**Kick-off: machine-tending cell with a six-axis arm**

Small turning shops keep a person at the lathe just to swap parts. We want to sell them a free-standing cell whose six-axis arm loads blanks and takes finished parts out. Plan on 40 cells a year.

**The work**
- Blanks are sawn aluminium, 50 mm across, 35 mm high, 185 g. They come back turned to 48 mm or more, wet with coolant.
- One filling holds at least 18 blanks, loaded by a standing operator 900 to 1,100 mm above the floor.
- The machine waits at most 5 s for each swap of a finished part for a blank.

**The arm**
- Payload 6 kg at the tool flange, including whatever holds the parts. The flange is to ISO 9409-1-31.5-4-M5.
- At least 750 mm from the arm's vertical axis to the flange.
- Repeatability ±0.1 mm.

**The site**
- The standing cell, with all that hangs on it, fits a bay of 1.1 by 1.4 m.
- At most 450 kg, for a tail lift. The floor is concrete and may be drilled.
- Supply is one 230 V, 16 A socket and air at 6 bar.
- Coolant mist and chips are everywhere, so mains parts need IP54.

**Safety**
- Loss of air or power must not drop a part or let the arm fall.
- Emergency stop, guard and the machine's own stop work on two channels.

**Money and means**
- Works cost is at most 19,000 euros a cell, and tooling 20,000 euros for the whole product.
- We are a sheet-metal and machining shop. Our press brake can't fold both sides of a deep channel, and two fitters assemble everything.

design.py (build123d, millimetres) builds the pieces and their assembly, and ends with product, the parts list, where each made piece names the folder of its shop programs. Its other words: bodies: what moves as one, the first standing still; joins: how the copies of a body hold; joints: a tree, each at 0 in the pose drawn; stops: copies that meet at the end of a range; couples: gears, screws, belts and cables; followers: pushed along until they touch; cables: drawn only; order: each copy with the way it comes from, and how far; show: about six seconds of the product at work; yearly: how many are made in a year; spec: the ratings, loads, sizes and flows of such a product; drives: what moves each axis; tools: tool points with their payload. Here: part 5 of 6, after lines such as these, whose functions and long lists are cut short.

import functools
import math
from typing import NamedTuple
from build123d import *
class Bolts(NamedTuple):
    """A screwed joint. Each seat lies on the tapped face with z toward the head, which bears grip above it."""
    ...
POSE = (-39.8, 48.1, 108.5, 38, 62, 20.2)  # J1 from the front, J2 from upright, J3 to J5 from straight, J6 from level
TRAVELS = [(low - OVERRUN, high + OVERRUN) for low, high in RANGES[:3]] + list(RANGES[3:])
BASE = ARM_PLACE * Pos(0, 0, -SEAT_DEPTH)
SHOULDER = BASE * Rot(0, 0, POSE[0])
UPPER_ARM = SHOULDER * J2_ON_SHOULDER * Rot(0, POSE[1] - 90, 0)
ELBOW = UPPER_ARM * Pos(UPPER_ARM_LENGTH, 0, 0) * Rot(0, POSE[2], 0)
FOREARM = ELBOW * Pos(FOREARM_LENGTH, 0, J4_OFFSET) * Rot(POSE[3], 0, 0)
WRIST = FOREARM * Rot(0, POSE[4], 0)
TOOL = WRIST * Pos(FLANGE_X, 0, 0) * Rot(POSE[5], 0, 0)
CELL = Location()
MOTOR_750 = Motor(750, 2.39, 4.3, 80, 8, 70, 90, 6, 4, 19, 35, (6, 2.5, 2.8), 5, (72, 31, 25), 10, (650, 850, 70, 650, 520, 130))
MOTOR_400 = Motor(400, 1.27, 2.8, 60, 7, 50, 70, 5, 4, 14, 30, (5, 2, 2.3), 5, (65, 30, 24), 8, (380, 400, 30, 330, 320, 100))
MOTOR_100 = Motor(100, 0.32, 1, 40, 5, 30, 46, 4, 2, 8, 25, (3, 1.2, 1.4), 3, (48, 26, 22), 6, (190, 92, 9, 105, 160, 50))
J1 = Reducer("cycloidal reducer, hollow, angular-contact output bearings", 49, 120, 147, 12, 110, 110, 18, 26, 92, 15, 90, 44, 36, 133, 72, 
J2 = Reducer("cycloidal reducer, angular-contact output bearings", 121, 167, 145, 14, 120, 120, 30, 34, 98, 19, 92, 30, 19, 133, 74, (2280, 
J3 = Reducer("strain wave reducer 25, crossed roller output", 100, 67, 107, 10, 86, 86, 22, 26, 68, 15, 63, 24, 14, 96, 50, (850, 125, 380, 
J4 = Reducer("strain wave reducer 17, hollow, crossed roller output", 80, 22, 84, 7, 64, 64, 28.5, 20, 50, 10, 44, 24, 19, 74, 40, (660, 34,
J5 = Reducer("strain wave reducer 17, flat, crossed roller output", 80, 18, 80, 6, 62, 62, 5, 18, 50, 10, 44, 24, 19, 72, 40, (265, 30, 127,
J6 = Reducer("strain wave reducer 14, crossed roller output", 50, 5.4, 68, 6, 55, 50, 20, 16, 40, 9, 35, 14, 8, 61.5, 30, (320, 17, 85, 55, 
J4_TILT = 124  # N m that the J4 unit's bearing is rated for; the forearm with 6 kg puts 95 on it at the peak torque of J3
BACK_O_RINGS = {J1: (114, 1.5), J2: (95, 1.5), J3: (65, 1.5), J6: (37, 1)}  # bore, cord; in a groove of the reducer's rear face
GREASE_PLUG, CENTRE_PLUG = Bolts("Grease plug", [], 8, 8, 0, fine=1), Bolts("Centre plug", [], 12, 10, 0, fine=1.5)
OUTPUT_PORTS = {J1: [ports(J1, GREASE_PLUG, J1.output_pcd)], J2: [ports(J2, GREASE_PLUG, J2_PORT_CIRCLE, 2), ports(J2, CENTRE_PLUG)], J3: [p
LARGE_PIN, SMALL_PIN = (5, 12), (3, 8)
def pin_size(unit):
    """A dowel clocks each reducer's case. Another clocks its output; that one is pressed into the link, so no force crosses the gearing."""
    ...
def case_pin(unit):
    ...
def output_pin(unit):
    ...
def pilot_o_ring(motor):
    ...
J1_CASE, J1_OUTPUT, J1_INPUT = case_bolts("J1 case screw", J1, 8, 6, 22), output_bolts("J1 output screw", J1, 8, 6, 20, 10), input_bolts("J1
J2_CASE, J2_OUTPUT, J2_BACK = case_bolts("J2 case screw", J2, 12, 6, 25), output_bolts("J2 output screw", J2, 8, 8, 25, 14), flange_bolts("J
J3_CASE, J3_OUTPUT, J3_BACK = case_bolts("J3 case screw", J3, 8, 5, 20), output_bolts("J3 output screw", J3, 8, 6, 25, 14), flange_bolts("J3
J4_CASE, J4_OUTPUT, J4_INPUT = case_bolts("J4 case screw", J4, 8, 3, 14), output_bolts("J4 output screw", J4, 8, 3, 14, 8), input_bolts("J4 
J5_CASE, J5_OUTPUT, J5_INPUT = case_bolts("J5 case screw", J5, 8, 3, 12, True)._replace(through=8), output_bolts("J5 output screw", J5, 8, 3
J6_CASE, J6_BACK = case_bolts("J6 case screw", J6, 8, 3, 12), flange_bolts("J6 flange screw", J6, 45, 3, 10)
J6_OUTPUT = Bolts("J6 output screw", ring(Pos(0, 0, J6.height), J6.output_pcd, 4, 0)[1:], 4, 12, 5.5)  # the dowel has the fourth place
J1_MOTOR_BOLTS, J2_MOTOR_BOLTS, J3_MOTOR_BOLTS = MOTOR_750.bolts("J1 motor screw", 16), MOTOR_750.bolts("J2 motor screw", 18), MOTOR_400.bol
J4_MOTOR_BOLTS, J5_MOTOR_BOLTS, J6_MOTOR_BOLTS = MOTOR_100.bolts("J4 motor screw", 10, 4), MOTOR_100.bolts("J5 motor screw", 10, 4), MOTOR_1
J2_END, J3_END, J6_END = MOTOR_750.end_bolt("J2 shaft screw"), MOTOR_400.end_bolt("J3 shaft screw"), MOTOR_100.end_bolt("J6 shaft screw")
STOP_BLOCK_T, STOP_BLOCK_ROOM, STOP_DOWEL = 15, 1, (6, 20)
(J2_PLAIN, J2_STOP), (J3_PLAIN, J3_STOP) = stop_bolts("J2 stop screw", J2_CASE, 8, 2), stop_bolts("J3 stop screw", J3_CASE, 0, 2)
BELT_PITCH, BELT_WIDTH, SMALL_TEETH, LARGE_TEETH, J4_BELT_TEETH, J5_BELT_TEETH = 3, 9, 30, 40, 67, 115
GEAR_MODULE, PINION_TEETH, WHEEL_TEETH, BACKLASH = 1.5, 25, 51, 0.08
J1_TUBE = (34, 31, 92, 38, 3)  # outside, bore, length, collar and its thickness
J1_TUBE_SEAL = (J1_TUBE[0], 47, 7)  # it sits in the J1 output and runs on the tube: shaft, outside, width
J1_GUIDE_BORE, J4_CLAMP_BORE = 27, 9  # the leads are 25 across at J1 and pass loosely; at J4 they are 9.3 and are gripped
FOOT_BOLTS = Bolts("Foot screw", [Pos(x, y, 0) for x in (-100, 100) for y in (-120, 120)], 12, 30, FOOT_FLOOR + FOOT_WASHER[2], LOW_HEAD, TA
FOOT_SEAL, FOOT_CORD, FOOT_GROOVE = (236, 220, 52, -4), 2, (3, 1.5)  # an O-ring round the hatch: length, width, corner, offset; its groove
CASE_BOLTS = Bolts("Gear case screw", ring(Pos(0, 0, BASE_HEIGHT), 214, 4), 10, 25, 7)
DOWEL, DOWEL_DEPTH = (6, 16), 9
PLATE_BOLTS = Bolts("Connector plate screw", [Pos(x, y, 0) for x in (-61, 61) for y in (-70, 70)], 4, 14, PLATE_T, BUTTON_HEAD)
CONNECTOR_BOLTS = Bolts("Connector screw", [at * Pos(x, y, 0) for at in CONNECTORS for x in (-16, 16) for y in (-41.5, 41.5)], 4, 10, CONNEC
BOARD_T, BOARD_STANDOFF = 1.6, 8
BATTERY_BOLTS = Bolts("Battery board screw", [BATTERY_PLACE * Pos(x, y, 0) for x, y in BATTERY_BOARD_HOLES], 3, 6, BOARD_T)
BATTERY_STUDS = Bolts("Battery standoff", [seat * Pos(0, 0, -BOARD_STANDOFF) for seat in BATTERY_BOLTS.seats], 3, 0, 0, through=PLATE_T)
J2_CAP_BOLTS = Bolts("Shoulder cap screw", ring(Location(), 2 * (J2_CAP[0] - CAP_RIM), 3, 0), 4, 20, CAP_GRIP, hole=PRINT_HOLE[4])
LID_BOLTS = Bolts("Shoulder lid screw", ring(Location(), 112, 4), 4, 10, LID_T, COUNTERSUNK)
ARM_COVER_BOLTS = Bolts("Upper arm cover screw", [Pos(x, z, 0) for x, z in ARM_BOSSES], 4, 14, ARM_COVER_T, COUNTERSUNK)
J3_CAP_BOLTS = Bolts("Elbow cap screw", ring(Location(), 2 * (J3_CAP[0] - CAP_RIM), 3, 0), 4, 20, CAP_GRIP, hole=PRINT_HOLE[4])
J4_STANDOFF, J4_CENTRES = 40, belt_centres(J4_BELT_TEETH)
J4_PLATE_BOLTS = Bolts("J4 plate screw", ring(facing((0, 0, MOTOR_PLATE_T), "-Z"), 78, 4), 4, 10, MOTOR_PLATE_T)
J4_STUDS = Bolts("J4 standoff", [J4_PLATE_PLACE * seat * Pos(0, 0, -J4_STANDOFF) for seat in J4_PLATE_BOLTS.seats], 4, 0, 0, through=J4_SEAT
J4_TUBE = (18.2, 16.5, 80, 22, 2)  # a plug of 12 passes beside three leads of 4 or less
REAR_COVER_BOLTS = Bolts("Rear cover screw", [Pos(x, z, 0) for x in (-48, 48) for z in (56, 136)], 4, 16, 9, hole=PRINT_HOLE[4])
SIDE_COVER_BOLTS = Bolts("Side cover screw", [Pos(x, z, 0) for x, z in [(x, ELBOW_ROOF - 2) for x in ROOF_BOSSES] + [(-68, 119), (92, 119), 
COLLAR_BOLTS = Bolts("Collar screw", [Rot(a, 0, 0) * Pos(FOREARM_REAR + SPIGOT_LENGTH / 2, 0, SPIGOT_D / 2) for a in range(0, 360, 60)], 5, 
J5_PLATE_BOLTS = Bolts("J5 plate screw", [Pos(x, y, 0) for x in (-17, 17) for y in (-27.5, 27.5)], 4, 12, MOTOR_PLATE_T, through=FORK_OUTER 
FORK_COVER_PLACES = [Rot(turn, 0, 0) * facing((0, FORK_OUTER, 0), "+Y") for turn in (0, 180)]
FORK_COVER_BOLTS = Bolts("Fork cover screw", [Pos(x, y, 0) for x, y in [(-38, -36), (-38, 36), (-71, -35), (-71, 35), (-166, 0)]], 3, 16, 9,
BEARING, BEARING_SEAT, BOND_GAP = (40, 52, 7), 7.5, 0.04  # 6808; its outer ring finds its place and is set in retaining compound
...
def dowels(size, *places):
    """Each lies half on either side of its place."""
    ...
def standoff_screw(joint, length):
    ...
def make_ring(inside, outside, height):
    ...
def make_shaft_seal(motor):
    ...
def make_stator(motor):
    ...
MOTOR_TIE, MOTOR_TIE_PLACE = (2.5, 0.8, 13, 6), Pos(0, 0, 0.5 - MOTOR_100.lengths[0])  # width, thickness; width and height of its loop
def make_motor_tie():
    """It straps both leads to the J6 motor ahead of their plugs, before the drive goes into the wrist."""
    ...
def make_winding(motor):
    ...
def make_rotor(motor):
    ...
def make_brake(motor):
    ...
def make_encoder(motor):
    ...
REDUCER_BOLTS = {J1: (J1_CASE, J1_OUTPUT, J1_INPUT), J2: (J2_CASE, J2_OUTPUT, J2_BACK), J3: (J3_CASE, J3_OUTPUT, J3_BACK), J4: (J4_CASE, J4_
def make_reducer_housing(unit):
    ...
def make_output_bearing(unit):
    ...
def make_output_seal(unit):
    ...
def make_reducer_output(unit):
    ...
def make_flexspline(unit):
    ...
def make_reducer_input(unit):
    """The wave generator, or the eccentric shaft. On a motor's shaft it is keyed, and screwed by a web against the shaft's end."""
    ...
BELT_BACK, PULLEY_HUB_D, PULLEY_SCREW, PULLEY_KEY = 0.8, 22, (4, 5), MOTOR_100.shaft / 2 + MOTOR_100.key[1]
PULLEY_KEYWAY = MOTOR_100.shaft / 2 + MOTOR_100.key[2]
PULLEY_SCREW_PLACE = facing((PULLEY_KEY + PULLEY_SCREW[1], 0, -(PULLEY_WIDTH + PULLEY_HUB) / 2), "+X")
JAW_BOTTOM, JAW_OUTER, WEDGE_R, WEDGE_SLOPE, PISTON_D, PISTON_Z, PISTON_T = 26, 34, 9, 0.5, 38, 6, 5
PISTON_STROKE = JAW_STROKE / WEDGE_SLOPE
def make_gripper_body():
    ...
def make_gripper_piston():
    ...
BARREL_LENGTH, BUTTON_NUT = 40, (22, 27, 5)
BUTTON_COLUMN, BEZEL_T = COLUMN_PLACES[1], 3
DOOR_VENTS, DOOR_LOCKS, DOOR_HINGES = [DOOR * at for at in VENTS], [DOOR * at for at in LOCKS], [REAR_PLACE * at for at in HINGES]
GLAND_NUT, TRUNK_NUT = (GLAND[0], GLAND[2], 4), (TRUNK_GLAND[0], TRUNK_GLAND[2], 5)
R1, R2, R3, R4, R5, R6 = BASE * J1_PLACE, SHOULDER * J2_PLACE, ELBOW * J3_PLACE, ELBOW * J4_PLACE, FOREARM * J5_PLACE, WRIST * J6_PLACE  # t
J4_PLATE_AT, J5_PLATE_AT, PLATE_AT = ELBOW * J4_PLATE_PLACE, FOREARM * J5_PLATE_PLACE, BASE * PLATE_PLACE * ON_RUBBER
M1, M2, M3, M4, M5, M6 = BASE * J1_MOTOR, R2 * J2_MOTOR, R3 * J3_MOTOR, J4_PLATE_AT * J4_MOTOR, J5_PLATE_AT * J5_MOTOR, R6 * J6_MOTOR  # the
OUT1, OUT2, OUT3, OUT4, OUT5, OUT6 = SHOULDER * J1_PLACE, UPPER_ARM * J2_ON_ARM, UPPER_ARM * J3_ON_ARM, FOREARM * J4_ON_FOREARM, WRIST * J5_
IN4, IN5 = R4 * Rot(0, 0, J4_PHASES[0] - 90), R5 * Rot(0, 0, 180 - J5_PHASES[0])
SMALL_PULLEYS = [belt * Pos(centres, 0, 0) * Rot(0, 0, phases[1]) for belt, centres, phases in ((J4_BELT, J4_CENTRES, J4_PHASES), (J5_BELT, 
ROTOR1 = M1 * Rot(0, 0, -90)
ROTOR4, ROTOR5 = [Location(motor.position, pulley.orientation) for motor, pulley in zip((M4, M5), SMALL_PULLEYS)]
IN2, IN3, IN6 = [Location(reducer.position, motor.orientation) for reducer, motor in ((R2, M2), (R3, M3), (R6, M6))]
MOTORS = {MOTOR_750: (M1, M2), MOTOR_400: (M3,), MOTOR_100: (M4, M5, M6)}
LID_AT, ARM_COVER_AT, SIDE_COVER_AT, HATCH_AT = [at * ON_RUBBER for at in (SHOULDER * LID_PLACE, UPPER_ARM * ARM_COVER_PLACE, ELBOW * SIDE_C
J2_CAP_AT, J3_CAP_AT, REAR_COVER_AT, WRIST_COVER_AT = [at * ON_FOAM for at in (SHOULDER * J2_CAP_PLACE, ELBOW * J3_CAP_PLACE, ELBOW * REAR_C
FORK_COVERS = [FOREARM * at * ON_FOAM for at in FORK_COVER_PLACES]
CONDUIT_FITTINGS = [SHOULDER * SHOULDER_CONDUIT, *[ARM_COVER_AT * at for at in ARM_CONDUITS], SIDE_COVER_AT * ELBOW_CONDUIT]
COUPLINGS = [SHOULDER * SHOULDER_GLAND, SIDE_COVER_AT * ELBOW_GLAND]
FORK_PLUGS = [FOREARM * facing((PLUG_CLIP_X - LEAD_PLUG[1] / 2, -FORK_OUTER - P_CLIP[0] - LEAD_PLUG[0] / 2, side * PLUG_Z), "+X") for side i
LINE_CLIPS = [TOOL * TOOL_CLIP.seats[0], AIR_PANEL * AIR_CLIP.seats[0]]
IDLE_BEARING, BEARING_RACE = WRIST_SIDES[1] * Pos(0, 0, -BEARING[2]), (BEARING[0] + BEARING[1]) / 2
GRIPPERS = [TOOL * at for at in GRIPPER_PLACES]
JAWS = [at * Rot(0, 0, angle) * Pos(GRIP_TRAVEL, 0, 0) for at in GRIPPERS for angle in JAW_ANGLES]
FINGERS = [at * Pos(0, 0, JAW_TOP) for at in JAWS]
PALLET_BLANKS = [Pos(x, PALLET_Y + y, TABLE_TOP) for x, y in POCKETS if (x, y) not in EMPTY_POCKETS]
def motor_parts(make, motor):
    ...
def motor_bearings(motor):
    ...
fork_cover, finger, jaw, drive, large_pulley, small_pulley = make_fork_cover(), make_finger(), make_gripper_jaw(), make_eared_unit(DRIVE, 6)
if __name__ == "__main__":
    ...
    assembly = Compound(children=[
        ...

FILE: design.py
        WRIST * IDLE_BEARING * make_ring(BEARING_RACE, *BEARING[1:]),  # Idle bearing outer ring-1

        WRIST * make_wrist(),  # Wrist-1
        WRIST * WRIST_COVER_PLACE * make_wrist_gasket(),  # Wrist gasket-1
        WRIST_COVER_AT * make_wrist_cover(),  # Wrist cover-1
        *[*screws(WRIST_COVER_BOLTS, WRIST_COVER_AT)],  # Wrist cover screw
        M6 * make_j6_motor_flange(),  # J6 motor flange-1
        R6 * make_reducer_housing(J6),  # J6 housing-1
        R6 * make_output_bearing(J6),  # J6 output bearing-1
        R6 * make_output_seal(J6),  # J6 seal-1
        IN6 * make_reducer_input(J6),  # J6 wave generator-1
        OUT6 * make_flexspline(J6),  # J6 flexspline-1
        OUT6 * make_reducer_output(J6),  # J6 output-1
        *[*screws(J6_CASE, R6)],  # J6 case screw
        *[*screws(J6_BACK, R6)],  # J6 flange screw
        *[*screws(J6_OUTPUT, OUT6)],  # J6 output screw
        *[*dowels(pin_size(J6), R6 * case_pin(J6), OUT6 * output_pin(J6))],  # J6 dowel
        *[*screws(J6_MOTOR_BOLTS, M6)],  # J6 motor screw
        *[*screws(J6_END, M6)],  # J6 shaft screw
        motor_o_ring(M6, MOTOR_100),  # J6 motor O-ring-1
        M6 * MOTOR_TIE_PLACE * make_motor_tie(),  # J6 lead tie-1
        reducer_o_ring(R6, J6),  # J6 reducer O-ring-1

        *[*motor_parts(make_stator, MOTOR_750)],  # Stator 750 W
        *[*motor_parts(make_winding, MOTOR_750)],  # Winding 750 W
        *[*motor_bearings(MOTOR_750)],  # Motor bearing 750 W
        *[*motor_parts(make_shaft_seal, MOTOR_750)],  # Shaft seal 750 W
        *[*motor_parts(make_brake, MOTOR_750)],  # Brake 750 W
        *[*motor_parts(make_encoder, MOTOR_750)],  # Encoder 750 W
        *[at * make_rotor(MOTOR_750) for at in (ROTOR1, M2)],  # Rotor 750 W
        *[*motor_parts(make_stator, MOTOR_400)],  # Stator 400 W
        *[*motor_parts(make_winding, MOTOR_400)],  # Winding 400 W
        *[*motor_bearings(MOTOR_400)],  # Motor bearing 400 W
        *[*motor_parts(make_shaft_seal, MOTOR_400)],  # Shaft seal 400 W
        *[*motor_parts(make_brake, MOTOR_400)],  # Brake 400 W
        *[*motor_parts(make_encoder, MOTOR_400)],  # Encoder 400 W
        M3 * make_rotor(MOTOR_400),  # Rotor 400 W-1
        *[*motor_parts(make_stator, MOTOR_100)],  # Stator 100 W
        *[*motor_parts(make_winding, MOTOR_100)],  # Winding 100 W
        *[*motor_bearings(MOTOR_100)],  # Motor bearing 100 W
        *[*motor_parts(make_shaft_seal, MOTOR_100)],  # Shaft seal 100 W
        *[*motor_parts(make_brake, MOTOR_100)],  # Brake 100 W
        *[*motor_parts(make_encoder, MOTOR_100)],  # Encoder 100 W
        *[at * make_rotor(MOTOR_100) for at in (ROTOR4, ROTOR5, M6)],  # Rotor 100 W

        TOOL * FLANGE_FACE * make_tool_flange(),  # Tool flange-1
        TOOL * TOOL_DOWEL * Pos(0, 0, -ISO_DOWEL[1] / 2) * make_dowel(*ISO_DOWEL),  # Tool dowel-1
        TOOL * make_gripper_bracket(),  # Gripper bracket-1
        *[*screws(TOOL_BOLTS, TOOL)],  # Bracket screw
        *[at * make_gripper_body() for at in GRIPPERS],  # Gripper body
        *[*dowels(SMALL_PIN, *[at * GRIPPER_PIN for at in GRIPPERS])],  # Gripper dowel
        *[at * Pos(0, 0, GRIP_TRAVEL / WEDGE_SLOPE) * make_gripper_piston() for at in GRIPPERS],  # Gripper piston
        *[at * jaw for at in JAWS],  # Gripper jaw
        *[*screws(GRIPPER_BOLTS, *GRIPPERS)],  # Gripper screw
        *[at * finger for at in FINGERS],  # Finger
        *[*screws(FINGER_BOLTS, *FINGERS)],  # Finger screw
        *[*screws(TOOL_CLIP, TOOL)],  # Line clip screw
    ])


# ================================================================ pieces
YELLOW, BLACK, STEEL = "#f2b705 paint", "#0d0e12 paint", "mild steel S235"
CAST, BAR, SHEET = "aluminium A356", "aluminium 6061-T6", "aluminium 5052-H32"
MADE = {
    (STEEL, BLACK): ["Post", "Side rail", "Cross rail", "Panel bracket", "Leg", "Column cap", "Table", "Pallet"],
    ("steel DC01", BLACK): ["Column", "Button column", "Left rear column", "Column cheek", "Front panel", "Rear panel", "Side panel", "Control box", "Box side", "Door"],
    ("galvanised steel DX51D", "zinc steel"): ["Floor pan", "Mounting plate", "Air plate"],
    (STEEL, "zinc steel"): ["Pallet spacer", "J4 motor plate", "J5 motor plate"],
    ("acrylic", "#0c1650 plastic"): ["Window"],
    (CAST, YELLOW): ["Base", "Shoulder", "Upper arm", "Elbow", "Forearm", "Wrist", "Gripper bracket"],
    (BAR, YELLOW): ["Gear case", "Forearm flange"],
    (SHEET, YELLOW): ["Connector plate", "Shoulder lid", "Upper arm cover", "Side cover", "Hatch plate"],
    ("PA12", YELLOW): ["Shoulder cap", "Elbow cap", "Rear cover", "Fork cover", "Wrist cover"],
    ("PA12", BLACK): ["Line guide"],
    (BAR, "aluminium"): ["J2 motor flange", "J3 motor flange", "J6 motor flange", "J4 cable tube", "Large pulley"],
    ("case-hardening steel 16MnCr5", "steel"): ["Wheel", "Pinion"],
    ("steel C45", "blackened steel"): ["Trunnion", "Finger", "J1 cable tube"],
    ("steel C45", YELLOW): ["Tool flange"],
    ("FR4", "green"): ["Battery board", "Brake board"],
    ("steel C45", "zinc steel"): ["J1 stop dog", "J2 stop block", "J3 stop block"],
    ("TPU", "#c98a2b plastic"): ["Stop buffer", "J2 stop buffer", "J3 stop buffer"],
    ("rubber NBR", "black rubber"): ["Connector gasket", "Lid gasket", "Upper arm gasket", "Side cover gasket", "Hatch gasket"],
    ("foam", "black rubber"): ["Shoulder cap gasket", "Elbow cap gasket", "Rear cover gasket", "Fork gasket", "Wrist gasket"],
}
pieces = {name: {"folder": name.lower().replace(" ", "_"), "material": material, "finish": finish} for (material, finish), names in MADE.items() for name in names}


def buy(name, sold_as, material, finish, grams, threads=()):
    pieces[name] = {"bought": sold_as, "material": material, "finish": finish, "grams": round(grams, 1), **({"threads": list(threads)} if threads else {})}


def along_z(male, d, start, end, pitch=0):
    return [thread(male, d, (0, 0, start), (0, 0, end), pitch)]


def copies(name, count=1, first=1):
    return [f"{name}-{k}" for k in range(first, first + count)]


def each(*names):
    return [f"{name}-1" for name in names]


for joint in [value for value in list(globals().values()) if isinstance(value, Bolts) and value.name.endswith("screw")]:
    pieces[joint.name] = {"bought": f"{joint.kind} M{joint.d}x{joint.length}"}
for joint in (SIDE_BOLTS, END_BOLTS, TABLE_BOLTS, PALLET_BOLTS, FINGER_BOLTS):
    pieces[joint.name]["finish"] = "blackened steel"
for joint in (COLUMN_BOLTS, LID_BOLTS, J2_CAP_BOLTS, J3_CAP_BOLTS, COLLAR_BOLTS, FORK_COVER_BOLTS, REAR_COVER_BOLTS, SIDE_COVER_BOLTS):
    pieces[joint.name]["finish"] = "zinc steel"
buy(FOOT_BOLTS.name, f"low head socket screw DIN 7984 M{FOOT_BOLTS.d}x{FOOT_BOLTS.length}, 8.8", "steel", "zinc steel", 36, along_z(True, FOOT_BOLTS.d, 0, -FOOT_BOLTS.length))
REDUCERS = dict(zip(("J1", "J2", "J3", "J4", "J5", "J6"), (J1, J2, J3, J4, J5, J6)))
for name, (d, length) in (("Dowel", DOWEL), ("Tool dowel", ISO_DOWEL), ("Gripper dowel", SMALL_PIN), *[(f"{axis} dowel", pin_size(unit)) for axis, unit in REDUCERS.items()]):
    pieces[name] = {"bought": f"ISO2338 {d}x{length}"}
for axis, unit in REDUCERS.items():
    if unit in BACK_O_RINGS:
        for name, (inner, cord) in ((f"{axis} reducer O-ring", BACK_O_RINGS[unit]), (f"{axis} motor O-ring", pilot_o_ring(unit.motor or MOTOR_750))):
            pieces[name] = {"bought": f"ORING {inner:g}x{cord:g}", "material": "rubber NBR"}
for plug, grams in ((GREASE_PLUG, 2.5), (CENTRE_PLUG, 7)):
    buy(plug.name, f"taper screw plug DIN906 M{plug.d}x{plug.pitch:g}, steel, hexagon socket {plug.d // 2}", "steel", "zinc steel", grams, along_z(True, plug.d, 0, -plug.length, plug.pitch))
buy("Stop dowel", "hardened dowel pin {} m6 x {}, steel, ISO 8734".format(*STOP_DOWEL), "hardened steel, 60 HRC", "ground steel", 4.4)
buy("J1 tube seal", "rotary shaft seal {} x {} x {}, type A, NBR".format(*J1_TUBE_SEAL), "rubber NBR", "black rubber", 9)
buy("Window nut", "flange lock nut DIN 6926 M5, nylon insert", "steel", "zinc steel", 2, along_z(False, STUD[0], 0, PANE_NUT[1]))
pieces.update({"Window stud": {"bought": "STUD M{}x{}".format(*STUD), "finish": BLACK}, "Foot washer": {"bought": "ISO7089 M12"}, "Earth nut": {"bought": "ISO4032 M5"}, "Filter nut": {"bought": "ISO4032 M4"}})
pieces.update({"Foot nut": {"bought": "ISO4032 M16"}, "Pinion screw": {"bought": "ISO4026 M4x6"}, "Pulley set screw": {"bought": "ISO4026 M4x5"}})
for studs, joint, length in ((BATTERY_STUDS, BATTERY_BOLTS, BOARD_STANDOFF), (BRAKE_STUDS, BRAKE_BOLTS, BOARD_STANDOFF), (J4_STUDS, J4_PLATE_BOLTS, J4_STANDOFF)):
    buy(studs.name, f"hexagon standoff M{joint.d} x {length}, male-female", "steel", "zinc steel", length * joint.d**2 / 50, along_z(True, joint.d, 0, -STUD_LENGTH[joint.d]) + tapped(standoff_screw(joint, length)))

for motor in MOTORS:
    sold_as = f"AC servo motor {motor.watts} W 230 V, {motor.torque} N m at {motor.amps} A, keyed shaft tapped M{motor.end_thread}, with shaft seal, 24 V brake and 17-bit absolute encoder"
    parts = (("Stator", "aluminium and steel", "black paint"), ("Winding", "copper", "copper"), ("Motor bearing", "bearing steel", "steel"), ("Rotor", "steel", "steel"), ("Brake", "steel", "black paint"), ("Encoder", "PA6", "dark red plastic"))
    for (part, material, finish), grams in zip(parts, motor.grams):
        buy(f"{part} {motor.watts} W", sold_as, material, finish, grams, tapped(motor.end_bolt()) if part == "Rotor" else ())
    buy(f"Shaft seal {motor.watts} W", sold_as, "rubber NBR", "black rubber", motor.shaft / 10)


def gearing(axis):
    """The names of a reducer's input, and of what this drives."""
    return (f"{axis} eccentric shaft", f"{axis} cycloid disc") if "cycloidal" in REDUCERS[axis].kind else (f"{axis} wave generator", f"{axis} flexspline")


for axis, unit in REDUCERS.items():
    _, to_link, behind = REDUCER_BOLTS[unit]
    sold_as = f"{unit.kind}, {unit.ratio}:1, {unit.rated} N m" + (f", tilting moment {J4_TILT} N m" if unit is J4 else "")
    sold_as += (f", input for a keyed shaft of {unit.motor.shaft} with end screw" if unit.motor else "") + (f", pin hole {STOP_DOWEL[0]} H7 in the flange" if unit in STOP_BOLTS else "")
    buy(f"{axis} housing", sold_as, "steel", YELLOW if unit is J6 else "blackened steel", unit.grams[0], tapped(behind) if unit.motor else ())
    buy(f"{axis} output bearing", sold_as, "bearing steel", "steel", unit.grams[1])
    buy(f"{axis} seal", sold_as, "rubber NBR", "black rubber", unit.output / 20)
    buy(f"{axis} output", sold_as, "steel", "steel", unit.grams[2], tapped(to_link, *OUTPUT_PORTS[unit]))
    buy(gearing(axis)[0], sold_as, "steel", "steel", unit.grams[3], () if unit.motor else tapped(behind))
    buy(gearing(axis)[1], sold_as, "steel", "steel", unit.grams[4])

for name, teeth in (("J4 belt", J4_BELT_TEETH), ("J5 belt", J5_BELT_TEETH)):
    buy(name, f"timing belt HTD 3M, {BELT_WIDTH} wide, endless, {teeth * BELT_PITCH} long, {teeth} teeth", "rubber", "black rubber", 0.06 * teeth)
    pieces[name]["flexible"] = True
buy("Small pulley", "toothed pulley with hub, HTD 3M, 30 teeth, for a 9 mm belt, bored 8 with keyway 3, one set screw", "aluminium", "aluminium", 24, [thread(False, PULLEY_SCREW[0], *[(r, 0, PULLEY_SCREW_PLACE.position.Z) for r in (PULLEY_KEYWAY, PULLEY_HUB_D / 2)])])
for name in ("Idle bearing inner ring", "Idle bearing outer ring"):
    buy(name, "ball bearing 6808-2RS, 40 x 52 x 7", "bearing steel", "steel", 16)

GRIPPER = "three-jaw gripper, air cylinder with wedge piston, 6 mm stroke, opened by air at 6 bar, closed by its spring with 550 N, with two jaw sensors"
buy("Gripper body", GRIPPER, "aluminium", "#8b8f94 paint", 380)
buy("Gripper piston", GRIPPER, "steel", "steel", 80)
buy("Gripper jaw", GRIPPER, "steel", "blackened steel", 34, tapped(FINGER_BOLTS.placed(Pos(0, 0, JAW_TOP))))

buy("Blank", f"sawn aluminium blank {BLANK_D} x {BLANK_HEIGHT}", "aluminium", "aluminium", 185)
pieces["Blank"]["prop"] = True
STUD_Z = FOOT[1] + FOOT[3]
buy("Levelling foot", "levelling foot M16 x 80, base 90 with two floor fixing holes of 9, 800 kg", "steel", "chrome", 520, along_z(True, FOOT_STUD.d, STUD_Z, STUD_Z + FOOT[4]))
buy("Cable gland", "cable gland M20 x 1.5, IP68", "PA6", "black plastic", 12, along_z(True, GLAND[0], 0, -GLAND[4]))
buy("Line gland", "cable gland M20 x 1.5 with an insert for four leads of 4", "PA6", "black plastic", 13, along_z(True, GLAND[0], 0, -GLAND[4]))
buy("Blanking plug", "blanking plug M20 x 1.5", "PA6", "black plastic", 4, along_z(True, GLAND[0], 0, -GLAND[4]))
buy("Gland nut", "lock nut M20 x 1.5", "PA6", "black plastic", 2, along_z(False, GLAND[0], 0, GLAND_NUT[2]))
buy("Trunk gland", "cable gland M25 x 1.5", "PA6", "black plastic", 20, along_z(True, TRUNK_GLAND[0], 0, -TRUNK_GLAND[4]))
buy("Trunk gland nut", "lock nut M25 x 1.5", "PA6", "black plastic", 3, along_z(False, TRUNK_GLAND[0], 0, TRUNK_NUT[2]))
for name, poles in (("Guard socket", 12), ("Machine socket", 19)):
    buy(name, f"circular panel socket M23, keyed, {poles} poles 24 V, fixing thread M20 x 1.5", "brass", "nickel", 45, along_z(True, GLAND[0], 0, -GLAND[4]))
buy("Lead plug", "in-line connector, keyed and latched, 7 poles 250 V 4 A, screened, plug and socket", "PA6", "black plastic", 9)
HYBRID = "hybrid plug and bulkhead socket M20 x 1.5 for two air tubes of 4 and two sensor leads"
buy("Line coupling", HYBRID, "aluminium", "black paint", 40, along_z(True, GLAND[0], 0, -GLAND[4]))
buy("Spiral line coupling", f"spiral line set, PUR, 7 turns of 60 with a tail of 600, on a {HYBRID}", "aluminium", "black paint", 170, along_z(True, GLAND[0], 0, -GLAND[4]))
for name, d, grams in (("Plug clip", LEAD_PLUG[0], 0.95), ("Line clip", LINE_BUNDLE, 0.85)):
    buy(name, f"nylon P-clip {d} mm, {P_CLIP[1]} wide, M4, black", "PA6", "black plastic", grams)
    pieces[name]["flexible"] = True
buy("Column shim", "slotted shims {0} x {0}, slot {2}, stainless, in steps of 0.1".format(*SHIM), "stainless steel", "steel", 5)
buy("Foot O-ring", f"O-ring 260 x {FOOT_CORD}, NBR, laid to its groove", "rubber NBR", "black rubber", 3)
buy("Door seal", "self-adhesive seal strip {} x {}, closed-cell NBR foam".format(*DOOR_SEAL), "foam", "black rubber", 25)
HINGE = f"weld-on hinge {KNUCKLE[0]} x {2 * KNUCKLE[1]} with a loose pin, 20 kg a pair"
buy("Hinge knuckle", HINGE, STEEL, BLACK, 13)
buy("Hinge pin", HINGE, "stainless steel", "steel", 15)
CAM_LOCK = f"cam lock {LOCK[0]} x {LOCK[2]}, sealed, ramped cam {CAM[0]}, offset 4, quarter turn with detents, keyed alike"
buy("Lock barrel", CAM_LOCK, "zinc", "chrome", 18, along_z(True, LOCK[0], 0, -LOCK[2], 1))
buy("Lock plug", CAM_LOCK, "steel", "zinc steel", 23)
buy("Lock nut", f"panel nut M{LOCK[0]} x 1", "steel", "zinc steel", 3, along_z(False, LOCK[0], 0, LOCK_NUT[1], 1))
buy("Plate stud", f"weld stud with female thread M{RACK_BOLTS.d} x {PLATE_STUD[1]}, ISO 13918 IT", STEEL, "copper", 2.5, tapped(RACK_BOLTS._replace(seats=[Location()])))
buy("J6 lead tie", f"cable tie, {MOTOR_TIE[0]} wide, heat stabilised", "PA6", "black plastic", 0.4)
buy("Conduit fitting", "straight conduit fitting M32 x 1.5 for conduit NW 23", "PA6", "black plastic", 26, along_z(True, CONDUIT_FITTING[0], 0, -CONDUIT_FITTING[4]))
buy("Connector", "rectangular connector size 10B, keyed, 42 poles 250 V 10 A, socket and plug", "aluminium", "grey paint", 320)
BARREL = along_z(True, BUTTON_NUT[0], 0, -15)
for body, head, sold_as, finish in (
    ("Stop button", "Stop button head", "emergency stop button 22 mm, twist release, 2 NC, 24 V 3 A", "#b3202a plastic"),
    ("Start button", "Start button lens", "lit push button 22 mm, green LED 24 V 0.3 W, 1 NO", "#3df0a0 plastic"),
    ("Reset button", "Reset button head", "push button 22 mm, stainless, 1 NO, 24 V 3 A", "steel"),
    ("Release button", "Release button head", "hold-to-run push button 22 mm, 1 NO, 24 V 3 A", "blue plastic"),
    ("Axis selector", "Axis selector knob", "rotary selector switch 22 mm, six ways and off, 24 V 3 A", "black plastic"),
):
    buy(body, sold_as, "stainless steel", "steel", 40, BARREL)
    buy(head, sold_as, "PC", finish, 4)
buy("Button nut", "panel nut M22 x 1", "brass", "nickel", 8, along_z(False, BUTTON_NUT[0], 0, BUTTON_NUT[2]))
buy("Isolator", "main switch, rotary isolator 230 V 25 A, two poles, 22 mm mount", "PA6", "#b3202a plastic", 130, BARREL)
buy("Mains plug", "mains plug IEC 60309, 230 V 16 A, with earth", "PA6", "blue plastic", 130)
buy("Air plug", "quick coupling plug, bore 7.2, for 8 mm air hose", "brass", "nickel", 30)
buy("Earth stud", "weld stud M{} x {}, ISO 13918 PT".format(*EARTH_STUD), STEEL, "copper", 1.7, along_z(True, EARTH_STUD[0], -EARTH_STUD[3], -EARTH_STUD[1]))
buy("Earth lug", "earth lug M5, ring terminal with lock teeth", "copper", "tin", 1)
buy("J1 cable guide", f"split guide bush for a {J1_TUBE[1]} bore, passes {J1_GUIDE_BORE}", "TPU", "black rubber", 3.4)
buy("J5 cable guide", f"split guide bush for a {TRUNNION_BORE} bore, passes {J5_GUIDE[3]}", "TPU", "black rubber", 4)
buy("J4 cable clamp", f"split cable clamp bush for a {J4_TUBE[1]} bore, grips {J4_CLAMP_BORE}", "rubber NBR", "black rubber", 1.4)
buy("Fan", "fan 120 x 38, 24 V 5 W", "PBT", "black plastic", 260, tapped(FAN_BOLTS))
buy("Fan filter", "louvred filter for a fan of 120, with gasket, IP54", "ABS", "black plastic", 60)
buy("Filter mat", "filter mat G3 for a fan of 120, polyester fleece", "felt", "light grey plastic", 3)
buy("Light strip", "LED strip light, yellow, 24 V 7 W, in an aluminium channel", "aluminium", "#f4ee2a plastic", 120)
for name, material, finish, grams in (("Pendant", "ABS", "#4b505c plastic", 1000), ("Pendant screen", "glass", "#6f7385 plastic", 150), ("Pendant gasket", "foam", "black rubber", 1), ("Pendant handle", "ABS", "#b9c2cc plastic", 60), ("Pendant stop button", "PA6", "#c8322a plastic", 25), ("Pendant mode switch", "PA6", "#1f5fc4 plastic", 20)):
    buy(name, "teach pendant 24 V 10 W, Ethernet, with two-channel stop button, enabling switch and mode switch", material, finish, grams)
# Each drive's current is limited to what gives its reducer's peak torque at the joint; while it brakes, friction helps
PEAKS, EFFICIENCY = (300, 350, 150, 43, 35, 18), 0.75
AXIS_MOTORS, FIRST_STAGES = (MOTOR_750, MOTOR_750, MOTOR_400, *[MOTOR_100] * 3), (WHEEL_TEETH / PINION_TEETH, 1, 1, *[LARGE_TEETH / SMALL_TEETH] * 2, 1)
AMP_LIMITS = [peak / (unit.ratio * stage * EFFICIENCY) * motor.amps / motor.torque for peak, unit, stage, motor in zip(PEAKS, REDUCERS.values(), FIRST_STAGES, AXIS_MOTORS)]
DRIVING, BRAKING = [" / ".join(f"{math.floor(20 * amps * share) / 20:g}" for amps in AMP_LIMITS) for share in (1, EFFICIENCY**2)]
buy("Servo drive", f"servo drive 230 V, 5.5 A rated, 17 A peak, limited for J1 to J6 to {DRIVING} A driving and {BRAKING} A braking, EtherCAT, safe torque off, 24 V control supply, brake output", "PC and aluminium", "#30343a plastic", 1100)
buy("Controller", "motion controller 24 V 25 W, EtherCAT, pendant port, with 32 inputs and outputs", "aluminium", "aluminium", 1200)
buy("Valve", "solenoid valve 3/2, normally closed, G1/8, 24 V 2 W, 8 bar, IP65, with silencer", "aluminium", "aluminium", 150)
buy("Filter regulator", "filter regulator G1/4 with gauge, drain cock and pressure switch, 8 bar", "aluminium", "grey paint", 320)
buy("Shut-off valve", "lockable shut-off and exhaust valve 3/2, G1/4, with silencer", "aluminium", "#b3202a paint", 180)

for name, length in zip(("DIN rail", "Terminal rail"), RAIL_LENGTHS):
    buy(name, f"DIN rail EN 60715 35 x 7.5, {length} long", "steel", "zinc steel", 0.35 * length)
buy("Supply", "DIN rail power supply 230 V to 24 V 10 A", "aluminium", "aluminium", 950)
buy("Safety relay", "configurable safety relay 24 V, 20 safe inputs, four safe outputs 3 A with off-delay, DIN rail", "PA6", "#e8c800 plastic", 290)
buy("Encoder box", "screened distribution box 5 V, one 25-pole plug to six encoder plugs", "aluminium", "aluminium", 300)
buy("Contactor", "contactor 230 V 25 A, coil 24 V, with mirror contact, DIN rail", "PA6", "light grey plastic", 380)
buy("Breaker", "circuit breaker C16, two poles, 230 V, DIN rail", "PA6", "white plastic", 240)
buy("Terminals", "three-level terminal blocks, 80 ways, with earth terminals and a fuse in each 24 V way, DIN rail", "PA6", "grey plastic", 420)


# ================================================================ bodies, joints and drives
def xyz(place, *offset):
    return [round(v, 3) for v in (place * Pos(*offset or (0, 0, 0))).position]


def way(place, *direction):
    return [round(v, 6) for v in (Location((0, 0, 0), place.orientation) * Pos(*direction or (0, 0, 1))).position]


MOTOR_OF = {"J1": (750, 1), "J2": (750, 2), "J3": (400, 1), "J4": (100, 1), "J5": (100, 2), "J6": (100, 3)}  # size and copy


def motor_case(axis):
    watts, k = MOTOR_OF[axis]
    return [f"{part} {watts} W-{k}" for part in ("Stator", "Winding", "Brake", "Encoder", "Shaft seal")] + copies(f"Motor bearing {watts} W", 2, 2 * k - 1)


def rotor(axis):
    return "Rotor {} W-{}".format(*MOTOR_OF[axis])


def reducer_case(axis):
    return each(f"{axis} housing", f"{axis} output bearing", f"{axis} seal")


def reducer_output(axis):
    return each(f"{axis} output") + copies(gearing(axis)[1], 2 if "cycloidal" in REDUCERS[axis].kind else 1)


def reducer_input(axis):
    return f"{gearing(axis)[0]}-1"


CASE_PLUGS = copies("Grease plug", 2)
PLUGS_OF = {"J1": ["Grease plug-3"], "J2": [*copies("Grease plug", 2, 4), "Centre plug-1"], "J3": ["Centre plug-2"], "J6": ["Grease plug-6"]}


def fitted_case(axis):
    """A reducer's case with its dowel and O-rings."""
    return reducer_case(axis) + each(f"{axis} dowel", *([f"{axis} reducer O-ring", f"{axis} motor O-ring"] if REDUCERS[axis].motor else []))


def fitted_output(axis):
    """A reducer's output with its dowel and grease plugs."""
    return reducer_output(axis) + [f"{axis} dowel-2"] + PLUGS_OF.get(axis, [])


def screwed(*joints):
    return [copy for joint in joints for copy in joint.copies]


ARM_BUFFERS = copies("J2 stop buffer", 2) + copies("J3 stop buffer", 2)
HELD_BLANKS = copies("Blank", 2, len(PALLET_BLANKS) + 1)
bodies = {
    "cell": ["Table-1"],
    "door": each("Door", "Door seal", "Fan") + ["Earth stud-2", "Earth lug-4", "Earth nut-3"] + copies("Hinge knuckle", 2, 3) + copies("Lock barrel", 2) + copies("Lock nut", 2) + copies("Fan filter", 2) + copies("Filter mat", 2) + copies(FAN_BOLTS.name, 8) + copies("Filter nut", 4),
    **{f"lock {k}": [f"Lock plug-{k}"] for k in (1, 2)},
    "J1 rotor": [rotor("J1"), "Pinion-1", "Pinion screw-1"],
    "J1 input": [reducer_input("J1"), "Wheel-1", *J1_INPUT.copies],
    "shoulder": each("Shoulder", "Shoulder lid", "Shoulder cap", "Lid gasket", "Shoulder cap gasket", "J1 tube seal", "J2 stop block", "Stop dowel", "J2 motor flange", "Conduit fitting", "Line coupling") + fitted_output("J1") + fitted_case("J2") + motor_case("J2") + screwed(J1_OUTPUT, LID_BOLTS, J2_CAP_BOLTS, J2_PLAIN, J2_STOP, J2_BACK, J2_MOTOR_BOLTS),
    "J2 rotor": [rotor("J2"), reducer_input("J2"), *J2_END.copies],
    "upper arm": each("Upper arm", "Upper arm cover", "Upper arm gasket") + ARM_BUFFERS + copies("Conduit fitting", 2, 2) + fitted_output("J2") + fitted_output("J3") + screwed(J2_OUTPUT, J3_OUTPUT, ARM_COVER_BOLTS),
    "elbow": each("Elbow", "Elbow cap", "Rear cover", "Side cover", "Elbow cap gasket", "Rear cover gasket", "Side cover gasket", "J3 stop block", "J3 motor flange", "J4 motor plate", "J4 belt") + ["Stop dowel-2", "Conduit fitting-4", "Spiral line coupling-1", *copies("Lead plug", 4)] + fitted_case("J3") + fitted_case("J4") + motor_case("J3") + motor_case("J4")
    + screwed(J3_CAP_BOLTS, REAR_COVER_BOLTS, SIDE_COVER_BOLTS, J3_PLAIN, J3_STOP, J3_BACK, J3_MOTOR_BOLTS, J4_CASE, J4_STUDS, J4_PLATE_BOLTS, J4_MOTOR_BOLTS),
    "J3 rotor": [rotor("J3"), reducer_input("J3"), *J3_END.copies],
    "J4 rotor": [rotor("J4"), "Small pulley-1", "Pulley set screw-1"],
    "J4 input": [reducer_input("J4"), "Large pulley-1", *J4_INPUT.copies],
    "forearm": each("Forearm", "Forearm flange", "J4 cable tube", "J4 cable clamp", "J5 cable guide", "J5 motor plate", "J5 belt", "Trunnion", "Idle bearing inner ring", "Line guide") + copies("Lead plug", 2, 5) + copies("Plug clip", 2) + copies("Fork gasket", 2) + copies("Fork cover", 2) + copies(FORK_COVER_BOLTS.name, 10) + fitted_output("J4") + fitted_case("J5") + motor_case("J5")
    + screwed(J4_OUTPUT, COLLAR_BOLTS, J5_CASE, J5_PLATE_BOLTS, J5_MOTOR_BOLTS, TRUNNION_BOLTS, PLUG_CLIPS, GUIDE_BOLTS),
    "J5 rotor": [rotor("J5"), "Small pulley-2", "Pulley set screw-2"],
    "J5 input": [reducer_input("J5"), "Large pulley-2", *J5_INPUT.copies],
    "wrist": each("Wrist", "Wrist cover", "Wrist gasket", "J6 motor flange", "J6 lead tie", "Idle bearing outer ring") + fitted_output("J5") + fitted_case("J6") + motor_case("J6") + screwed(J5_OUTPUT, WRIST_COVER_BOLTS, J6_CASE, J6_BACK, J6_MOTOR_BOLTS),
    "J6 rotor": [rotor("J6"), reducer_input("J6"), *J6_END.copies],
    "tool": each("Tool flange", "Tool dowel", "Gripper bracket", "Line clip") + copies("Gripper dowel", 2) + copies("Gripper body", 2) + copies(GRIPPER_BOLTS.name, 6) + HELD_BLANKS + fitted_output("J6") + screwed(J6_OUTPUT, TOOL_BOLTS, TOOL_CLIP),
    **{f"piston {k}": [f"Gripper piston-{k}"] for k in (1, 2)},
    **{f"jaw {k}": [f"Gripper jaw-{k}", f"Finger-{k}", *copies(FINGER_BOLTS.name, 2, 2 * k - 1)] for k in range(1, 7)},
}

LINKS = ("cell", "shoulder", "upper arm", "elbow", "forearm", "wrist", "tool")
AXIS_LINES = ((BASE, (0, 0, 1)), (UPPER_ARM, (0, 1, 0)), (ELBOW, (0, 1, 0)), (FOREARM, (1, 0, 0)), (WRIST, (0, 1, 0)), (TOOL, (1, 0, 0)))
joints = [
    {"name": axis, "type": "hinge", "on": LINKS[k], "moves": LINKS[k + 1], "at": xyz(reducer), "axis": way(place, *direction), "range": [round(end - POSE[k], 1) for end in TRAVELS[k]]}
    for k, (axis, reducer, (place, direction)) in enumerate(zip(REDUCERS, (R1, R2, R3, R4, R5, R6), AXIS_LINES))
]
for body, on, place, k in (("J1 rotor", "cell", M1, 0), ("J1 input", "cell", R1, 0), ("J2 rotor", "shoulder", M2, 1), ("J3 rotor", "elbow", M3, 2), ("J4 rotor", "elbow", M4, 3), ("J4 input", "elbow", R4, 3), ("J5 rotor", "forearm", M5, 4), ("J5 input", "forearm", R5, 4), ("J6 rotor", "wrist", M6, 5)):
    joints.append({"name": body, "type": "hinge", "on": on, "moves": body, "at": xyz(place), "axis": joints[k]["axis"]})
joints += [{"name": f"gripper {k}", "type": "slide", "on": "tool", "moves": f"piston {k}", "at": xyz(at), "axis": way(at), "range": [-PISTON_STROKE / 2, PISTON_STROKE / 2]} for k, at in enumerate(GRIPPERS, 1)]
joints += [{"name": f"jaw {k}", "type": "slide", "on": "tool", "moves": f"jaw {k}", "at": xyz(at, JAW_OUTER, 0, JAW_BOTTOM), "axis": way(at, 1, 0, 0), "range": [-GRIP_TRAVEL, GRIP_TRAVEL]} for k, at in enumerate(JAWS, 1)]
joints.append({"name": "door", "type": "hinge", "on": "cell", "moves": "door", "at": xyz(DOOR_HINGES[0]), "axis": way(DOOR_HINGES[0]), "range": [0, DOOR_SWING], "after": {"lock 1": 90, "lock 2": 90}, "holds_by": "hand"})
joints += [{"name": f"lock {k}", "type": "hinge", "on": "door", "moves": f"lock {k}", "at": xyz(at), "axis": way(at, 0, 0, -1), "range": [0, 90], "holds_by": [f"Lock barrel-{k}", f"Lock plug-{k}"]} for k, at in enumerate(DOOR_LOCKS, 1)]
HARD_STOPS = ([["Shoulder-1", "J1 stop dog-1"]] * 2, [[buffer, "J2 stop block-1"] for buffer in ARM_BUFFERS[:2]], [[buffer, "J3 stop block-1"] for buffer in ARM_BUFFERS[:1:-1]])
stops = [{"joint": joint["name"], "at": end, "between": pair} for joint, pairs in zip(joints, HARD_STOPS) for end, pair in zip(joint["range"], pairs)]
followers = [{"joint": f"jaw {k}", "between": [f"Gripper jaw-{k}", f"Gripper piston-{(k + 2) // 3}"], "toward": -1} for k in range(1, 7)]

# The J3 reducer's case turns with the elbow, so its input runs with the joint; the others run against theirs.
couples = [
    {"follows": f"{axis} {'rotor' if unit.motor else 'input'}", "drive": axis, "ratio": unit.ratio * (1 if unit is J3 else -1), "between": [reducer_input(axis), reducer_output(axis)[1]], "unit": True}
    for axis, unit in REDUCERS.items()
]
couples.append({"follows": "J1 rotor", "drive": "J1 input", "ratio": -WHEEL_TEETH / PINION_TEETH, "between": ["Pinion-1", "Wheel-1"]})
couples += [{"follows": f"{axis} rotor", "drive": f"{axis} input", "between": [f"Small pulley-{k}", f"Large pulley-{k}"], "belt": f"{axis} belt-1"} for k, axis in enumerate(("J4", "J5"), 1)]

SPEEDS, GRIP_FORCE = (200, 180, 220, 300, 300, 450), 550
drives = [{"joint": axis, "by": [motor_case(axis)[0], rotor(axis)], "rated": unit.rated, "peak": peak, "speed": speed, "brake": True} for (axis, unit), peak, speed in zip(REDUCERS.items(), PEAKS, SPEEDS)]
drives += [{"joint": f"gripper {k}", "by": [f"Gripper body-{k}", f"Gripper piston-{k}"], "rated": GRIP_FORCE * WEDGE_SLOPE, "peak": GRIP_FORCE * WEDGE_SLOPE, "speed": 100} for k in (1, 2)]

COLUMNS = ["Column-1", "Button column-1", "Left rear column-1", "Column-2"]
DIN_COPIES = each("Terminals", "Supply", "Safety relay", "Breaker") + copies("Contactor", 2)
welds = [(f"Side rail-{k}", f"Post-{p}") for k in range(1, 5) for p in ((1, 2) if k < 3 else (3, 4))]
welds += [(f"Cross rail-{k}", other) for k, others in enumerate((("Side rail-1", "Side rail-3"), ("Side rail-2", "Side rail-4"), ("Post-2", "Post-4"), ("Post-2", "Post-4"), ("Side rail-2", "Side rail-4")), 1) for other in others]
welds += [(f"Leg-{k}", f"Post-{k}") for k in range(1, 5)]
welds += [(f"Panel bracket-{k}", carrier) for k, carrier in enumerate([f"Post-{p}" for p in (1, 3, 2, 4) for _ in COLUMN_BRACKETS] + [f"Side rail-{r}" for r in (1, 2, 1, 2, 3, 4, 3, 4)], 1)]
welds += [*zip(copies("Column cap", 4), COLUMNS), *zip(copies("Column cheek", 2), COLUMNS)]
welds += [("Control box-1", "Rear panel-1")] + [(side, other) for side in copies("Box side", 2) for other in each("Control box", "Rear panel")] + [(stud, "Control box-1") for stud in copies("Plate stud", 4)]
welds += zip(copies("Hinge knuckle", 4) + copies("Earth stud", 2), each("Rear panel", "Rear panel", "Door", "Door", "Rear panel", "Door"))
presses = [("Dowel-1", "Table-1"), ("Dowel-2", "Table-1"), ("Dowel-3", "Base-1"), ("Dowel-4", "Base-1"), ("Tool dowel-1", "Gripper bracket-1")]
presses += [(dowel, "Gripper bracket-1") for dowel in copies("Gripper dowel", 2)]
presses += [(f"{axis} dowel-1", f"{axis} housing-1") for axis in REDUCERS]
presses += [(f"{axis} dowel-2", link) for axis, link in zip(REDUCERS, each("Shoulder", "Upper arm", "Upper arm", "Forearm flange", "Wrist", "Tool flange"))]
presses += [("Idle bearing inner ring-1", "Trunnion-1")]
presses += [(guide, "J1 cable tube-1") for guide in copies("J1 cable guide", 2)] + [("J4 cable clamp-1", "J4 cable tube-1"), ("J5 cable guide-1", "Trunnion-1"), ("J1 tube seal-1", "J1 output-1")]
presses += [("Stop dowel-1", "J2 housing-1"), ("Stop dowel-2", "J3 housing-1")]
presses += zip(copies("Window stud", 16), [panel for panel in copies("Side panel", 2) for _ in WINDOW_STUDS])
joins = [[*pair, "weld"] for pair in welds] + [[*pair, "press"] for pair in presses]
joins += [[f"Window-{k}", f"Side panel-{k}", "glue"] for k in (1, 2)] + [[light, "Floor pan-1", "glue"] for light in copies("Light strip", 2)]
joins += [[*pair, "glue"] for pair in (("Idle bearing outer ring-1", "Wrist-1"), ("J1 cable tube-1", "Gear case-1"), ("J4 cable tube-1", "Forearm flange-1"))]  # retaining compound
joins += [[buffer, "Upper arm-1", "glue"] for buffer in ARM_BUFFERS] + [[buffer, "Gear case-1", "glue"] for buffer in copies("Stop buffer", 2)]  # at their backs, so that they can shorten
joins += [[DIN_COPIES[0], "Terminal rail-1", "snap"]] + [[unit, "DIN rail-1", "snap"] for unit in DIN_COPIES[1:]] + [["J6 lead tie-1", motor_case("J6")[0], "tie"]]
joins += [["Door seal-1", "Door-1", "glue"]] + [[f"Plug clip-{k}", f"Lead plug-{k + 4}", "clamp"] for k in (1, 2)]
joins += [[blank, "Table-1", "rests"] for blank in copies("Blank", len(PALLET_BLANKS))] + [["Pendant-1", "Table-1", "rests"], ["Pendant-1", "Column cap-4", "rests"]]


# ================================================================ order of assembly
def put(what, place=None, travel=0, *direction):
    """What comes in along a place's z axis, or along another of its directions."""
    step = {"put": [what] if isinstance(what, str) else what}
    return {**step, "from": way(place, *direction), "travel": travel} if place else step


def fasten(joint, place, travel=0, use=0):
    """The screws of a joint, at the first or a later place where it is used."""
    return put(copies(joint.name, len(joint.seats), use * len(joint.seats) + 1), place * joint.seats[0], travel or joint.length + 20)


def group(name, *steps):
    return {"group": name, "steps": list(steps)}


BELOW = (0, 0, -1)


def whole_reducer(axis):
    return reducer_case(axis) + reducer_output(axis) + [reducer_input(axis)]


def whole_motor(axis):
    return motor_case(axis) + [rotor(axis)]


def fit_out(axis, place):
    """A reducer gets its case's dowel and its O-ring."""
    unit = REDUCERS[axis]
    steps = [put(whole_reducer(axis)), put(f"{axis} dowel-1", place * case_pin(unit), 40, *BELOW)]
    return steps + ([put(f"{axis} reducer O-ring-1", place, 40, *BELOW)] if unit in BACK_O_RINGS else [])


def output_dowel(axis, reducer):
    """It is pressed into the bare link, on the bench."""
    return put(f"{axis} dowel-2", reducer, 50, *BELOW)


def geared_motor(axis, reducer, motor, to_reducer, to_motor, *last):
    """The shaft's screw goes in through the output, ahead of the plugs."""
    return group(f"{axis} drive", *fit_out(axis, reducer), put(f"{axis} motor flange-1", reducer, 20, *BELOW), fasten(to_reducer, reducer),
                 put(f"{axis} motor O-ring-1", motor, 20, *BELOW), put(whole_motor(axis), motor, 50, *BELOW), fasten(to_motor, motor, 130),
                 put(f"{axis} shaft screw-1", reducer, 70), put(PLUGS_OF[axis], reducer, 20), *last)


def belt_motor(axis, k, plate, motor, to_motor):
    pulley = SMALL_PULLEYS[k - 1]
    return group(f"{axis} motor", put(whole_motor(axis)), put(f"{axis} motor plate-1", plate, 30), fasten(to_motor, motor, 100), put(f"Small pulley-{k}", pulley, 30), put(f"Pulley set screw-{k}", pulley * PULLEY_SCREW_PLACE, 25))


def by_doorway(what, place):
    """Into the control box, and from inside onto a fitting."""
    return {"put": what, "path": [way(place, 0, 0, -BARREL_LENGTH - 10), [0, 0, DOOR_Y - round(place.position.Z)], [0, BOX_DEPTH + 60, 0]]}


def in_panel(front, nut, place):
    return [put(front, place, BARREL_LENGTH + 10), put(nut, place, BARREL_LENGTH + 10, *BELOW)]


order = [
    group("frame", put("Post-1"), put("Side rail-1", CELL, 70, -1, 0, 0), put("Side rail-2", CELL, 70, -1, 0, 0), put("Post-2", CELL, 70, 0, 1, 0),
          put(copies("Cross rail", 5), CELL, 70, 1, 0, 0), put(copies("Side rail", 2, 3), CELL, 70, 1, 0, 0), put(copies("Post", 2, 3), CELL, 70, 1, 0, 0),
          put(copies("Leg", 4), CELL, 20, *BELOW),
          *[put(copies("Panel bracket", count, first), place, 20) for place, count, first in zip(COLUMN_PLACES + SIDE_PLACES, (3, 3, 3, 3, 4, 4), (1, 4, 7, 10, 13, 17))],
          put("Floor pan-1", PAN_PLACE, 120), fasten(PAN_BOLTS, PAN_PLACE), put(copies("Light strip", 2), PAN_PLACE, 20),
          *[step for k in range(1, 5) for step in (group(f"foot {k}", put(f"Levelling foot-{k}"), put(f"Foot nut-{k}", CELL, 70)), put(f"@foot {k}", CELL, 50, *BELOW))],
          put("Earth lug-3", CELL, 20), fasten(FRAME_EARTH, CELL)),
    put("@frame"),
    put("Table-1", CELL, 20), fasten(TABLE_BOLTS, CELL), put(copies("Dowel", 2), CELL, 20),

    group("base", put("Base-1"), put("Foot O-ring-1", BASE, 20, *BELOW)), put("@base", BASE, 20), put(copies("Foot washer", 4), BASE, 20), fasten(FOOT_BOLTS, BASE, 230), put(copies("Dowel", 2, 3), BASE, 20),
    group("J1 input", *fit_out("J1", R1), put("Wheel-1", R1, 20, *BELOW), fasten(J1_INPUT, R1)),
    group("J1 motor", put(whole_motor("J1")), put("Pinion-1", M1, 40), put("Pinion screw-1", ROTOR1 * PINION_PLACE * PINION_SCREW, 50)),
    group("J1 drive", put("Gear case-1"), put("J1 cable tube-1", BASE, 110, *BELOW), put("J1 cable guide-1", BASE, 20, *BELOW), put("@J1 input", BASE, 90), fasten(J1_CASE, R1, 50), put("J1 tube seal-1", BASE, 30), put("J1 cable guide-2", BASE, 20),
          put("J1 motor O-ring-1", M1, 20, *BELOW), put("@J1 motor", M1, 45, *BELOW), fasten(J1_MOTOR_BOLTS, M1, 140), put(CASE_PLUGS, BASE, 140, *BELOW), put(copies("Stop buffer", 2), BASE, 20), put("J1 stop dog-1", BASE, 20)),
    put("@J1 drive", BASE, 190), fasten(CASE_BOLTS, BASE, 80),
    group("shoulder", put("Shoulder-1"), output_dowel("J1", R1)), put("@shoulder", SHOULDER, 50), fasten(J1_OUTPUT, OUT1, 260), put(PLUGS_OF["J1"], SHOULDER, 260),
    geared_motor("J2", R2, M2, J2_BACK, J2_MOTOR_BOLTS, put("Stop dowel-1", R2, 40)), put("@J2 drive", R2, 240), fasten(J2_PLAIN, R2, 60), put("J2 stop block-1", R2, 30), fasten(J2_STOP, R2, 60),
    group("upper arm", put("Upper arm-1"), output_dowel("J2", R2), output_dowel("J3", R3), put(ARM_BUFFERS, R2, 50, *BELOW)), put("@upper arm", R2, 60), fasten(J2_OUTPUT, OUT2, 70),

    geared_motor("J3", R3, M3, J3_BACK, J3_MOTOR_BOLTS, put("Stop dowel-2", R3, 40)),
    group("J4 input", *fit_out("J4", R4), put("Large pulley-1", R4, 20, *BELOW), fasten(J4_INPUT, IN4)),
    belt_motor("J4", 1, J4_PLATE_AT, M4, J4_MOTOR_BOLTS),
    group("forearm flange", put("Forearm flange-1"), output_dowel("J4", R4)),
    group("elbow", put("Elbow-1"), put("@J3 drive", R3, 170), fasten(J3_PLAIN, R3, 50), put("J3 stop block-1", R3, 30), fasten(J3_STOP, R3, 50), put("@J4 input", R4, 80), fasten(J4_CASE, R4),
          put(J4_STUDS.copies, R4, 210, *BELOW), put("@J4 motor", R4, 190, *BELOW), {"put": ["J4 belt-1"], "in_place": "wound"}, fasten(J4_PLATE_BOLTS, J4_PLATE_AT, 170),
          put("@forearm flange", R4, 20), fasten(J4_OUTPUT, OUT4), put("J4 cable tube-1", R4, 110), put("J4 cable clamp-1", R4, 40)),
    put("@elbow", R3, 60, *BELOW), fasten(J3_OUTPUT, OUT3, 70),

    group("trunnion", put("Trunnion-1"), put(each("Idle bearing outer ring", "Idle bearing inner ring"), FOREARM * TRUNNION_PLACE, 20, *BELOW)),
    group("J5 input", *fit_out("J5", R5), put("Large pulley-2", R5, 20, *BELOW), fasten(J5_INPUT, IN5)),
    belt_motor("J5", 2, J5_PLATE_AT, M5, J5_MOTOR_BOLTS),
    geared_motor("J6", R6, M6, J6_BACK, J6_MOTOR_BOLTS, {"put": ["J6 lead tie-1"], "in_place": "tied"}),
    group("wrist", put("Wrist-1"), output_dowel("J5", R5)),
    group("tool flange", put("Tool flange-1"), output_dowel("J6", R6)),
    group("forearm", put("Forearm-1"), put("@wrist", FOREARM, 130, 1, 0, 0), put("@J5 input", R5, 40, *BELOW), fasten(J5_CASE, R5), fasten(J5_OUTPUT, OUT5, 110),
          put("@trunnion", FOREARM * TRUNNION_PLACE, 40), fasten(TRUNNION_BOLTS, FOREARM * TRUNNION_PLACE),
          put("@J5 motor", J5_PLATE_AT, 130), {"put": ["J5 belt-1"], "in_place": "wound"}, fasten(J5_PLATE_BOLTS, J5_PLATE_AT, 50),
          put("@J6 drive", R6, 150), fasten(J6_CASE, R6), put("@tool flange", R6, 20), fasten(J6_OUTPUT, OUT6),
          put("Wrist gasket-1", WRIST_COVER_AT, 60), put("Wrist cover-1", WRIST_COVER_AT, 60), fasten(WRIST_COVER_BOLTS, WRIST_COVER_AT, 60)),
    put("@forearm", R4, 30), *[put(name, FOREARM * seat, 30) for name, seat in zip(COLLAR_BOLTS.copies, COLLAR_BOLTS.seats)],
    put("J5 cable guide-1", FORK_COVERS[1], 20), put(copies("Lead plug", 4), SIDE_COVER_AT, 70),
    *[step for k in (1, 2) for step in (group(f"J6 plug {k}", put(f"Lead plug-{k + 4}"), put(f"Plug clip-{k}", FORK_PLUGS[0], 30)), put(f"@J6 plug {k}", FORK_COVERS[1], 20))], fasten(PLUG_CLIPS, FOREARM * FORK_COVER_PLACES[1]),
    *[step for k, at in enumerate(FORK_COVERS) for step in (put(f"Fork gasket-{k + 1}", at, 40), put(f"Fork cover-{k + 1}", at, 40), fasten(FORK_COVER_BOLTS, at, 50, k))],

    group("connector plate", put("Connector plate-1"), put(copies("Connector", 2), PLATE_AT, 30), fasten(CONNECTOR_BOLTS, PLATE_AT, 70),
          put(BATTERY_STUDS.copies, PLATE_AT, 30, *BELOW), put("Battery board-1", PLATE_AT, 30, *BELOW), fasten(BATTERY_BOLTS, PLATE_AT)),
    put("Connector gasket-1", PLATE_AT, 20), put("@connector plate", PLATE_AT, 40), fasten(PLATE_BOLTS, PLATE_AT, 70),
    *[step for name, seal, joint, at, travel in (
        ("Shoulder lid", "Lid", LID_BOLTS, LID_AT, 20), ("Shoulder cap", "Shoulder cap", J2_CAP_BOLTS, J2_CAP_AT, 60), ("Upper arm cover", "Upper arm", ARM_COVER_BOLTS, ARM_COVER_AT, 20),
        ("Elbow cap", "Elbow cap", J3_CAP_BOLTS, J3_CAP_AT, 60), ("Rear cover", "Rear cover", REAR_COVER_BOLTS, REAR_COVER_AT, 30), ("Side cover", "Side cover", SIDE_COVER_BOLTS, SIDE_COVER_AT, 20),
    ) for step in (put(f"{seal} gasket-1", at, travel), put(f"{name}-1", at, travel), fasten(joint, at, travel + joint.length))],
    *[{"put": what, "path": [[0, 0, -120], [0, 400, 0]]} for what in (["Hatch gasket-1"], ["Hatch plate-1"], HATCH_BOLTS.copies)],  # from the rear, under the high rail
    *[put(name, at, 20) for name, at in zip(copies("Conduit fitting", 4) + each("Line coupling", "Spiral line coupling"), CONDUIT_FITTINGS + COUPLINGS)],
    put("Line guide-1", FOREARM * GUIDE_PLACE, 20), fasten(GUIDE_BOLTS, FOREARM),

    group("gripper bracket", put("Gripper bracket-1"), put("Tool dowel-1", R6, 20, *BELOW)), put("@gripper bracket", R6, 20), fasten(TOOL_BOLTS, TOOL, 100),
    *[step for k, at in enumerate(GRIPPERS) for step in (
        put(f"Gripper dowel-{k + 1}", at, 20), put([f"Gripper body-{k + 1}", f"Gripper piston-{k + 1}", *copies("Gripper jaw", 3, 3 * k + 1)], at, 20), fasten(GRIPPER_BOLTS, at, 50, k),
        put(copies("Finger", 3, 3 * k + 1), at, 20), put(copies(FINGER_BOLTS.name, 6, 6 * k + 1), at, 40), put(HELD_BLANKS[k], at, 15))],
    put("Line clip-1", LINE_CLIPS[0], 20), fasten(TOOL_CLIP, TOOL),

    put(copies("Pallet spacer", 6), CELL, 15), put("Pallet-1", CELL, 15), fasten(PALLET_BOLTS, CELL, 25),
    put("Front panel-1", FRONT_PLACE, 200), fasten(END_BOLTS, FRONT_PLACE),
    *[step for k, (column, at) in enumerate(zip(COLUMNS, COLUMN_PLACES)) for step in (
        group(f"column {k + 1}", put(column), *([put(f"Column cheek-{k + 1}", at, 20, *BELOW)] if k < 2 else []), put(f"Column cap-{k + 1}", CELL, 20),
              *[s for n, pair in enumerate((("Stop button", "Stop button head"), ("Start button", "Start button lens"), ("Reset button", "Reset button head")), 1) if at is BUTTON_COLUMN for s in in_panel(each(*pair), f"Button nut-{n}", at)]),
        put(f"@column {k + 1}", at, 200), put(copies(COLUMN_BOLTS.name, 2 if k == 3 else 6, 12 * k + 7), at, 30), *[put(copies(COLUMN_BOLTS.name, 3, 12 * k + 3 * n + 1), at * seat, 30) for n, seat in enumerate(FLANK_SEATS)],
        *[{"put": [f"Column shim-{6 * k + n}" for n in shims], "path": [[0, 0, 14], way(at, 0, 0, -22), [0, 0, rise], way(at, 0, 0, -300)]} for shims, rise in (((1, 2, 4, 5), 100), ((3, 6), -130))])],
    group("air set", put("Air plate-1"), put(each("Shut-off valve", "Filter regulator") + copies("Valve", 2) + ["Line clip-2"], AIR_PANEL, 20), *[fasten(joint, AIR_PANEL, 70) for joint in AIR_UNITS]),

    put("@air set", AIR_PANEL, 20), fasten(AIR_BOLTS, AIR_PANEL),

    group("controls", put("Mounting plate-1"),
          put(copies("Servo drive", 6) + each("Controller", "Encoder box", "DIN rail", "Terminal rail", "Earth lug"), RACK, 20), *[fasten(joint, RACK, 160) for joint in (*RACK_UNITS[:-1], EARTH_BOLT)], put("Earth nut-2", RACK, 20, *BELOW),
          put(DIN_COPIES, RACK, 160), put(BRAKE_STUDS.copies, RACK, 160), put("Brake board-1", RACK, 160), fasten(BRAKE_BOLTS, RACK, 160)),
